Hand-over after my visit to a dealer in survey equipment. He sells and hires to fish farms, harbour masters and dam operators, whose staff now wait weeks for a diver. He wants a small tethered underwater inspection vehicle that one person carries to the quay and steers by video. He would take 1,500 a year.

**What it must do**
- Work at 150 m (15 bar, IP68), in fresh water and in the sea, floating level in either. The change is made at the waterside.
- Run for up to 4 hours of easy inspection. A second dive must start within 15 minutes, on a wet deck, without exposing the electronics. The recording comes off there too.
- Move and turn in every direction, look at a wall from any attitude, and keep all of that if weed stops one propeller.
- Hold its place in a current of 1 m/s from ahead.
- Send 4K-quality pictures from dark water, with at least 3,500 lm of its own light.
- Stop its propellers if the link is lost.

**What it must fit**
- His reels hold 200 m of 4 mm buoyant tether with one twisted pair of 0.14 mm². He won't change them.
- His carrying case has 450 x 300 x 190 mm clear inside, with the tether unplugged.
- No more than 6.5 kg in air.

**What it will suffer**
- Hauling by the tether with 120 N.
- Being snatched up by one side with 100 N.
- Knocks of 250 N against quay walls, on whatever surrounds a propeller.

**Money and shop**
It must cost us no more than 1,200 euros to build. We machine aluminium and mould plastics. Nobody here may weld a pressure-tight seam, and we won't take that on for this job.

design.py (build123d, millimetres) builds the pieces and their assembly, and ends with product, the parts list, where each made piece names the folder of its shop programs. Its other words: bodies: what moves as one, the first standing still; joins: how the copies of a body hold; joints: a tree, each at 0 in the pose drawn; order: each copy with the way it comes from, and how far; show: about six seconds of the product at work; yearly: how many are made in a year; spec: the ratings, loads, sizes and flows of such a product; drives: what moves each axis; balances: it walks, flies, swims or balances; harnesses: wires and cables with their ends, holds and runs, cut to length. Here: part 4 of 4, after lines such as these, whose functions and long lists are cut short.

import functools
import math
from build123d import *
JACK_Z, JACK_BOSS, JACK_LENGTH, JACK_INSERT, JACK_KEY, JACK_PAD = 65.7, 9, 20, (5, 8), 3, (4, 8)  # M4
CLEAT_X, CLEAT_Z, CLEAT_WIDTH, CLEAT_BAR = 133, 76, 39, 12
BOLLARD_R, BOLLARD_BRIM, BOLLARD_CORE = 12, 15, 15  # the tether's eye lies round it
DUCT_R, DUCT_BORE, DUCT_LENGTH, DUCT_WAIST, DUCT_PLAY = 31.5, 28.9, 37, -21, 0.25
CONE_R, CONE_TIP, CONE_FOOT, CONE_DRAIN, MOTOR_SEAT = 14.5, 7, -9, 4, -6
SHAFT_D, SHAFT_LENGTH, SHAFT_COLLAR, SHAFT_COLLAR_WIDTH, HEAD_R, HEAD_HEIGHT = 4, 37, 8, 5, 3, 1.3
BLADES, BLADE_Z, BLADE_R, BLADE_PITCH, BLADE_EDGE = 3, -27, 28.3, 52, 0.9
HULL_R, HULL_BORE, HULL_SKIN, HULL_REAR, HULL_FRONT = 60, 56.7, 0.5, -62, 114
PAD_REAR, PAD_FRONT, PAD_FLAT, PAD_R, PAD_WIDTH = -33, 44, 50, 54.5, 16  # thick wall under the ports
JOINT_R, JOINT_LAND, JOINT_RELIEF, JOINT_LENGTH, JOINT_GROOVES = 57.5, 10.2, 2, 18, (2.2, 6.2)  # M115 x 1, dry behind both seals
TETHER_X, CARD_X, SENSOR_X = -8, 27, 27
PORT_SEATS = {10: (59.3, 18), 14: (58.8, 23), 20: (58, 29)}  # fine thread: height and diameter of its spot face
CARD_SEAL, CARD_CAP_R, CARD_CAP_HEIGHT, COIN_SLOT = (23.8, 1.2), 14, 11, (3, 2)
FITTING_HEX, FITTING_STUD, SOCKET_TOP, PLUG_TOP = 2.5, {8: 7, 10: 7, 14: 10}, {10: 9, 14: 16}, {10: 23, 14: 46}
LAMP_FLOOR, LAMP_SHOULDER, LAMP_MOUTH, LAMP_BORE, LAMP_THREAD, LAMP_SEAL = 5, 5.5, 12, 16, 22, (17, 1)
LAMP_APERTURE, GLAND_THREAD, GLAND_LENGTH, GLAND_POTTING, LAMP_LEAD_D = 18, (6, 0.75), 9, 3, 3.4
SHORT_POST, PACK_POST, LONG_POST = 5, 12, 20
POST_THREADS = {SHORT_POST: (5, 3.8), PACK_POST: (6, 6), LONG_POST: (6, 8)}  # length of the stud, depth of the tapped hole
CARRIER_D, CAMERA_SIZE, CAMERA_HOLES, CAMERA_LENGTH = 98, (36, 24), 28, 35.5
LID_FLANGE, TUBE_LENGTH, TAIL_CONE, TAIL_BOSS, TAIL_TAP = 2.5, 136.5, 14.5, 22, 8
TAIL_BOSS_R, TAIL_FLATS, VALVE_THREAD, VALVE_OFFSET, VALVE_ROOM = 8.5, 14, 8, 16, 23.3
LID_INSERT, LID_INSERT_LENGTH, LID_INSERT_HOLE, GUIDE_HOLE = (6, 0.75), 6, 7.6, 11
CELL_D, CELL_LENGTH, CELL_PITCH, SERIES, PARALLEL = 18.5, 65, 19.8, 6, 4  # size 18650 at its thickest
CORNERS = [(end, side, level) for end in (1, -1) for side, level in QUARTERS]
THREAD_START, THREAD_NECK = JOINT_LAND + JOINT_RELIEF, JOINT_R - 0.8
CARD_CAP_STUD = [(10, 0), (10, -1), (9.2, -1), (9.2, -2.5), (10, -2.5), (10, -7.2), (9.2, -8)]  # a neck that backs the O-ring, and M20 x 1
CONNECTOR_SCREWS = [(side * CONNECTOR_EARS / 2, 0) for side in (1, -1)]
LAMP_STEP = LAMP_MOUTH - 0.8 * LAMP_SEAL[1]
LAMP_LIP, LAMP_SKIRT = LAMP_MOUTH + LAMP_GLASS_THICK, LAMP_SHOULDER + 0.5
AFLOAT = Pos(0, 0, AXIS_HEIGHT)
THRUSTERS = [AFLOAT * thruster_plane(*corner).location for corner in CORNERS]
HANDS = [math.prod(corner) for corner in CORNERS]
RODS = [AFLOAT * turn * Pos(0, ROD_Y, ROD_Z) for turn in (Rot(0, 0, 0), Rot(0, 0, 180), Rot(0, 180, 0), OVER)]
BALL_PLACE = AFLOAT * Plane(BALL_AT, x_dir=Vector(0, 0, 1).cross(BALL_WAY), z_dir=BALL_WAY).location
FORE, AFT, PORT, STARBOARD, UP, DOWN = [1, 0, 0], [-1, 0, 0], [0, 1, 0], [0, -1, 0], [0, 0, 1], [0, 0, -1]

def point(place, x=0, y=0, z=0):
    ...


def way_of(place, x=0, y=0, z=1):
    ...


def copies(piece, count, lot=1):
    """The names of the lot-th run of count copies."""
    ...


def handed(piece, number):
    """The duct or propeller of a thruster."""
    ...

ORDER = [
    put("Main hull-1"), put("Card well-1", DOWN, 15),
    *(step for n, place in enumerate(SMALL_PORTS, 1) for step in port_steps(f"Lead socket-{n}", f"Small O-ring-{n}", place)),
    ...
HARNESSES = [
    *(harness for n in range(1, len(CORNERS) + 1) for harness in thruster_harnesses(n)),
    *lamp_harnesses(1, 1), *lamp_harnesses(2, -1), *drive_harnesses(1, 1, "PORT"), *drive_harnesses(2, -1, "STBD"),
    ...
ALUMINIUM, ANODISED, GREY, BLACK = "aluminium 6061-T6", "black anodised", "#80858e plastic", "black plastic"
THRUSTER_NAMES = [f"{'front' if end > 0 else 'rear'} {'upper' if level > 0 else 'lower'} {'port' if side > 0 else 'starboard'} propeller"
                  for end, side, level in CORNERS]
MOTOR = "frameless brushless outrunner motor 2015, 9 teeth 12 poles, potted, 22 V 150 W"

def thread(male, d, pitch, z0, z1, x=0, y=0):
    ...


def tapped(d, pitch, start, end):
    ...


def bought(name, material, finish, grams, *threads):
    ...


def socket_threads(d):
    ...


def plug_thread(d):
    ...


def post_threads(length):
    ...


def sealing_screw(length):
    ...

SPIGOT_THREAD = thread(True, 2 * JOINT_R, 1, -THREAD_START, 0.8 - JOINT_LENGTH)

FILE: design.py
EAR_THREADS = [thread(False, 3, 0.5, SHORT_POST, SHORT_POST - POST_THREADS[SHORT_POST][1], *hole) for hole in CONNECTOR_SCREWS]
MADE = {
    "Main hull": (ALUMINIUM, ANODISED, tapped(2 * JOINT_R, 1, (HULL_FRONT - THREAD_START, 0, 0), (HULL_FRONT - JOINT_LENGTH, 0, 0)),
                  tapped(20, 1, (CARD_X, 0, PORT_SEATS[20][0] - CARD_SEAL[1]), (CARD_X, 0, PAD_FLAT))),
    "Nose cap": (ALUMINIUM, ANODISED, SPIGOT_THREAD),
    "Window bezel": (ALUMINIUM, ANODISED),
    "Card cap": (ALUMINIUM, ANODISED, thread(True, 20, 1, CARD_CAP_STUD[4][1], CARD_CAP_STUD[-1][1])),
    "Bulkhead": (ALUMINIUM, ANODISED),
    "Battery lid": (ALUMINIUM, ANODISED, SPIGOT_THREAD),
    "Battery tube": (ALUMINIUM, ANODISED, thread(False, 2 * JOINT_R, 1, -THREAD_START, -JOINT_LENGTH),
                     thread(False, 2 * JOINT_R, 1, THREAD_START - TUBE_LENGTH, JOINT_LENGTH - TUBE_LENGTH)),
    "Tail cap": (ALUMINIUM, ANODISED, SPIGOT_THREAD),
    "Tail cover": ("PC-ABS", BLACK),
    "Tail float": ("foam", "#d9c9a0 foam"),  # rigid closed-cell polyurethane
    "Float core": ("foam", "#d9c9a0 foam"),  # rigid closed-cell PVC
    "Cell holder": ("PC-ABS V0", BLACK),
    "Link strip": ("steel DC01", "nickel"),  # both from battery strip that is bought nickel-plated
    "End strip": ("steel DC01", "nickel"),
    "Pack pad": ("foam", "dark grey foam"),
    "Tray wall": ("aluminium 5052-H32", "aluminium"),
    "Camera carrier": ("aluminium 5052-H32", ANODISED),
    "Drive pad": ("silicone", "light blue rubber"),  # both ceramic-filled, 3 W/m K
    "Strip pad": ("silicone", "light blue rubber"),
    "Power board": ("FR4", "green"),
    "Drive board": ("FR4", "green"),
    "Control board": ("FR4", "green"),
    "Battery board": ("FR4", "green"),
    "Lamp board": ("FR4", "white"),
    "Front frame": ("PC-ABS", GREY),
    "Rear frame": ("PC-ABS", GREY),
    "Side rod": (ALUMINIUM, ANODISED),
    "Outer sleeve": ("PC-ABS", GREY),
    "Inner sleeve": ("PC-ABS", GREY),
    "Right duct": ("PA6-GF30", BLACK),
    "Left duct": ("PA6-GF30", BLACK),
    "Right propeller": ("PA6-GF30", "#d8c21e plastic"),
    "Left propeller": ("PA6-GF30", "#d8c21e plastic"),
    "Motor base": (ALUMINIUM, ANODISED),
    "Rotor bell": (ALUMINIUM, ANODISED),
    "Rotor shaft": ("stainless steel 316", "stainless steel"),
    "Wear ring": ("PVC", BLACK),
    "Lamp body": (ALUMINIUM, ANODISED, thread(True, LAMP_THREAD, 1, LAMP_STEP, LAMP_SHOULDER + 2)),
    "Lamp bezel": (ALUMINIUM, ANODISED, thread(False, LAMP_THREAD, 1, LAMP_SKIRT, LAMP_MOUTH - 0.5)),
    "Lamp clamp": ("stainless steel 316", "stainless steel"),
    "Tether ball": ("rubber NBR", "black rubber"),
    "Keel weight": ("zinc", "zinc"),  # anode grade, uncoated
    "Heat shoe": ("aluminium 5052-H32", "aluminium"),
    "Compass board": ("FR4", "green"),
    "Grommet": ("rubber EPDM", "black rubber"),
    "Stern float": ("foam", "dark grey foam"),  # rigid closed-cell polyurethane
    "Sea weight": ("zinc", "zinc"),
    "Card board": ("FR4", "green"),
    "Card well": ("rubber EPDM", "black rubber"),
}
# Grade A4. Machine and set screws have a nylon locking patch, and go into wet aluminium with jointing paste;
# the keel, sea and battery screws, which carry the anodes' current, are plain and take conductive anti-seize
STAINLESS = {
    "Bezel screw": "ISO4762 M2x6", "Mount screw": "ISO7380 M2.5x4", "Keel screw": "ISO7380 M2.5x10", "Battery screw": "ISO7380 M4x8",
    "Board screw": "ISO7380 M3x6", "Camera screw": "ISO4762 M2x5", "Tail screw": "ISO7380 M4x8", "Lock screw": "ISO4762 M3x16",
    "Frame screw": "ISO7380 M3x12", "Rod screw": "ISO7380 M3x8", "Sleeve screw": "TAPPING 2.9x9.5", "Duct screw": "TAPPING 2.9x13",
    "Lamp screw": "TAPPING 2.9x9.5", "Set screw": "ISO4026 M2.5x3", "Motor screw": "ISO4762 M2x5", "Propeller screw": "ISO4762 M2x6",
    "Guide pin": "ISO2338 3x18", "Pack nut": "ISO4032 M3", "Clinch nut": "CLINCH M3", "Standoff": "STANDOFF M3x5",
    "Sea screw": "ISO7380 M3x8", "Jack screw": f"ISO4026 M4x{JACK_LENGTH}", "Jack pad": "ISO2338 4x8",
}
O_RINGS = {"Hull O-ring": "110x2", "Bay O-ring": "109x2",  # both drawn as they sit, stretched by 2 to 2.5 per cent
           "Window O-ring": "48x2", "Small O-ring": "10x1.5", "Socket O-ring": "14x1.5", "Cap O-ring": "20x1.5",
           "Bezel O-ring": "42x1.5", "Lamp O-ring": "17x1", "Connector O-ring": "27x1.5", "Valve O-ring": "8x1.5"}
BOUGHT = {
    **{name: {"bought": size, "material": "stainless steel 316", "finish": "stainless steel"} for name, size in STAINLESS.items()},
    **{name: {"bought": f"ORING {size}", "material": "rubber NBR"} for name, size in O_RINGS.items()},
    "Insert": {"bought": "INSERT M3x6", "material": "stainless steel 316", "finish": "stainless steel"},
    "Jack insert": {"bought": "INSERT M4x8", "material": "stainless steel 316", "finish": "stainless steel"},
    "Bond washer": bought("serrated lock washer DIN 6798 A 2.7", "stainless steel 316", "stainless steel", 0.05),
    "Edge socket": bought("card edge socket, upright, 8 contacts at 1.0 mm, for a 1.6 mm board", "PA6", BLACK, 0.8),
    "Card reader": bought("microSD socket, push-pull, surface mount", "PA6", "nickel", 0.2),
    "Memory card": bought("microSD card 128 GB", "PC", BLACK, 0.25),
    "Bulkhead screw": sealing_screw(12), "Post screw": sealing_screw(5), "Connector screw": sealing_screw(5),
    "Lid insert": bought("threaded insert M4 in M6 x 0.75, 6 long", "stainless steel 316", "stainless steel", 0.7,
                         thread(True, *LID_INSERT, 0, -LID_INSERT_LENGTH), thread(False, 4, 0.7, 0, -LID_INSERT_LENGTH)),
    "Relief valve": bought("subsea pressure relief valve M8 x 1, opens at 0.7 bar, with its spring and poppet", ALUMINIUM, ANODISED, 3,
                           thread(True, VALVE_THREAD, 1, -FITTING_STUD[VALVE_THREAD], 0)),
    "Breather": bought("self-adhesive vent patch 14 mm, IP68, membrane on a polyester backing", "PET", "white plastic", 0.05),
    "Cell ring": bought("self-adhesive fishpaper insulating ring 17.6 x 10", "card", "#4f6b5a paint", 0.05),
    "Cell": bought("lithium-ion cell 18650 in a steel can, 3.6 V 3.5 Ah 10 A", "steel DC01", "#3f8f5a paint", 47),
    "Thermistor": bought("NTC thermistor 10k, epoxy bead, with leads", "bakelite", BLACK, 0.1),
    "Window": bought("tempered glass disc 48 x 6", "glass", "clear", 27),
    "Lamp glass": bought("tempered glass disc 20 x 3", "glass", "clear", 2.4),
    "Reflector": bought("LED reflector 16 mm", "PC", "chrome", 0.4),
    "Lamp gland": bought("potted cable penetrator M6 x 0.75 with seal", ALUMINIUM, ANODISED, 1, thread(True, *GLAND_THREAD, 0, 3.5)),
    "Stator": bought(MOTOR, "electrical steel M270-35A", "#7a4a26 plastic", 29),  # with copper and epoxy
    "Magnet ring": bought(MOTOR, "stainless steel 430", "stainless steel", 19),  # with coated neodymium magnets
    "Bush": bought("polymer flange bush 4 x 5.5 x 6", "acetal (POM)", "#c9c2a4 plastic", 0.14),  # a filled grade for use under water
    "Shaft collar": bought("shaft collar DIN 705 A 4", "stainless steel 316", "stainless steel", 1.4,
                           tapped(2.5, 0.45, (0, SHAFT_COLLAR / 2, 0), (0, SHAFT_D / 2, 0))),
    "Lead socket": bought("underwater bulkhead socket M10 x 1, 3 pins 10 A, with leads", ALUMINIUM, ANODISED, 4, *socket_threads(10)),
    "Lead plug": bought("underwater cable plug M10 x 1, 3 pins 10 A", "PA6", BLACK, 5, plug_thread(10)),
    "Data socket": bought("underwater bulkhead socket M14 x 1, 4 pins 3 A, with leads", ALUMINIUM, ANODISED, 11, *socket_threads(14)),
    "Tether plug": bought("underwater cable plug M14 x 1, 4 pins 3 A", ALUMINIUM, ANODISED, 16, plug_thread(14)),
    "Blanking cap": bought("sealing cap for socket M14 x 1", ALUMINIUM, ANODISED, 4, plug_thread(14)),
    "Depth sensor": bought("pressure and temperature sensor 30 bar, M10 x 1, I2C 3.3 V, with leads", ALUMINIUM, ANODISED, 4,
                           thread(True, 10, 1, -FITTING_STUD[10], 0)),
    "Camera": bought("camera module 4K 12 MP 1/2.3 inch, f/1.8 152 deg, MIPI, 3.3 V 0.6 W", "PC", BLACK, 28,
                     *(thread(False, 2, 0.4, 0, 5, side * CAMERA_HOLES / 2) for side in (1, -1))),
    "Battery plug": bought("sealed flange connector IP68, potted, male, 2 x 60 A + 4 signal pins", "PA6", "yellow plastic", 8, *EAR_THREADS),
    "Battery socket": bought("sealed flange connector IP68, potted, female, 2 x 60 A + 4 signal pins", "PA6", "yellow plastic", 10, *EAR_THREADS),
    "Short post": bought("hexagon spacer M3 x 5, male-female", ALUMINIUM, "aluminium", 0.4, *post_threads(SHORT_POST)),
    "Pack post": bought("hexagon spacer M3 x 12, male-female", ALUMINIUM, "aluminium", 0.9, *post_threads(PACK_POST)),
    "Long post": bought("hexagon spacer M3 x 20, male-female", ALUMINIUM, "aluminium", 1.4, *post_threads(LONG_POST)),
}
JOINS = [
    *(join for n in range(1, 9) for join in (
        [f"Bush-{2 * n - 1}", f"Motor base-{n}", "press"], [f"Bush-{2 * n}", f"Motor base-{n}", "press"],  # sold oversize, drawn as fitted
        [f"Stator-{n}", f"Motor base-{n}", "glue"], [f"Wear ring-{n}", f"Stator-{n}", "glue"],
        [f"Rotor shaft-{n}", f"Rotor bell-{n}", "press"], [f"Magnet ring-{n}", f"Rotor bell-{n}", "glue"])),
    *([name, f"Tray wall-{n}", "press"] for n in (1, 2)
      for name in copies("Clinch nut", 4, n) + copies("Standoff", 4, n) + copies("Standoff", 2, 4 + n)),
    *([name, f"Tray wall-{n}", "glue"] for n in (1, 2) for name in (f"Drive pad-{n}", f"Strip pad-{n}", f"Strip pad-{n + 2}")),  # self-adhesive
    *([f"Link strip-{n}", name, "weld"] for n in range(1, SERIES)
      for name in copies("Cell", PARALLEL, n) + copies("Cell", PARALLEL, n + 1)),  # laser spot welds
    *([f"End strip-{n}", name, "weld"] for n, column in ((1, 1), (2, SERIES)) for name in copies("Cell", PARALLEL, column)),
    *([f"Lamp board-{n}", f"{piece}-{n}", "glue"] for n in (1, 2) for piece in ("Lamp body", "Reflector")),  # heat-conducting adhesive
    *([f"Heat shoe-{n}", f"Strip pad-{n}", "glue"] for n in (1, 2)), ["Breather-1", "Bulkhead-1", "glue"],  # self-adhesive
    *([f"Cell ring-{n}", f"Cell-{n}", "glue"] for n in range(1, SERIES * PARALLEL + 1)),  # self-adhesive
    *([name, "Camera carrier-1", "press"] for name in copies("Standoff", 2, 7)),
    *([f"Grommet-{n}", handed("duct", n), "press"] for n in range(1, len(CORNERS) + 1)),
    *([name, "Rear frame-1", "glue"] for name in copies("Stern float", 2)),
    ["Guide pin-1", "Bulkhead-1", "press"],  # its foot stands on the hull's shoulder
    ["Pack pad-1", "Cell holder-1", "glue"], ["Thermistor-1", f"Cell-{SERIES * PARALLEL // 2 - 1}", "glue"],
    ["Battery plug-1", "Power board-1", "solder"], ["Battery socket-1", "Battery board-1", "solder"],
    ["Edge socket-1", "Control board-1", "solder"], ["Card reader-1", "Card board-1", "solder"],
    ["Card well-1", "Main hull-1", "glue"], ["Card board-1", "Card well-1", "press"], ["Memory card-1", "Card reader-1", "snap"],
    *([name, "Rear frame-1", "press"] for name in copies("Jack pad", 2)),
]


def manoeuvre(turned_so_far, share, seconds=1):
    for k, (corner, hand) in enumerate(zip(CORNERS, HANDS)):
        turned_so_far[k] += 720 * hand * share(*corner)
    return {"move": dict(zip(THRUSTER_NAMES, turned_so_far)), "seconds": seconds, "steady": True}


def show():
    angles = [0] * len(CORNERS)
    return [manoeuvre(angles, lambda end, side, level: -level), {"light": True, "seconds": 0.5},
            manoeuvre(angles, lambda end, side, level: end), manoeuvre(angles, lambda end, side, level: -side),
            manoeuvre(angles, lambda end, side, level: -end * side), manoeuvre(angles, lambda end, side, level: -end * level),
            manoeuvre(angles, lambda end, side, level: side * level)]


product = {
    "name": "Eight-thruster underwater ROV",
    "yearly": 1500,
    "pieces": {**{name: {"folder": name.lower().replace(" ", "_"), "material": material, "finish": finish, **({"threads": threads} if threads else {})}
                  for name, (material, finish, *threads) in MADE.items()}, **BOUGHT},
    "bodies": {"hull": ["Main hull-1"],
               **{name: [handed("propeller", n), *copies("Propeller screw", 3, n),
                         *(f"{piece}-{n}" for piece in ("Rotor bell", "Rotor shaft", "Magnet ring", "Shaft collar", "Set screw"))]
                  for n, name in enumerate(THRUSTER_NAMES, 1)}},
    "joins": JOINS,
    "joints": [{"name": name, "type": "hinge", "on": "hull", "moves": name, "at": point(place, z=BLADE_Z), "axis": way_of(place)}
               for name, place in zip(THRUSTER_NAMES, THRUSTERS)],
    # 150 W in, 115 W at the shaft: 0.2 N m at 5,500 rpm. There a propeller takes about 0.16 N m, and gives 25 N at rest and 15 N at 2 m/s
    "drives": [{"joint": name, "by": [f"Stator-{n}", f"Magnet ring-{n}"], "rated": 0.2, "peak": 0.3, "speed": 33000}
               for n, name in enumerate(THRUSTER_NAMES, 1)],
    "balances": True,
    "harnesses": HARNESSES,
    "order": ORDER,
    "show": show(),
    "spec": {"size": [397, 267, None], "grams": 5700, "volts": 21.6, "ip": 68, "run_hours": 4,  # at most: 302 Wh at a mean 75 W
             "loads": [*({"in": vessel, "bar": 15} for vessel in ("Main hull-1", "Battery tube-1")),  # it presses from outside, at 150 m
                       *({"on": "Rear frame-1", "newtons": 120, "way": way, "at": point(AFLOAT, -CLEAT_X, BOLLARD_R, CLEAT_Z)}
                         for way in (way_of(BALL_PLACE), AFT)),
                       {"on": "Right duct-1", "newtons": 250, "way": way_of(THRUSTERS[0], z=-1), "at": point(THRUSTERS[0], y=DUCT_R - 1)},  # a knock
                       {"on": "Right duct-1", "newtons": 25, "way": way_of(THRUSTERS[0], z=-1), "at": point(THRUSTERS[0], z=MOTOR_SEAT)},
                       {"on": "Outer sleeve-1", "newtons": 56, "way": UP},
                       {"on": "Side rod-1", "newtons": 100, "way": PORT, "at": point(RODS[0])}]},  # snatched up by one side
}
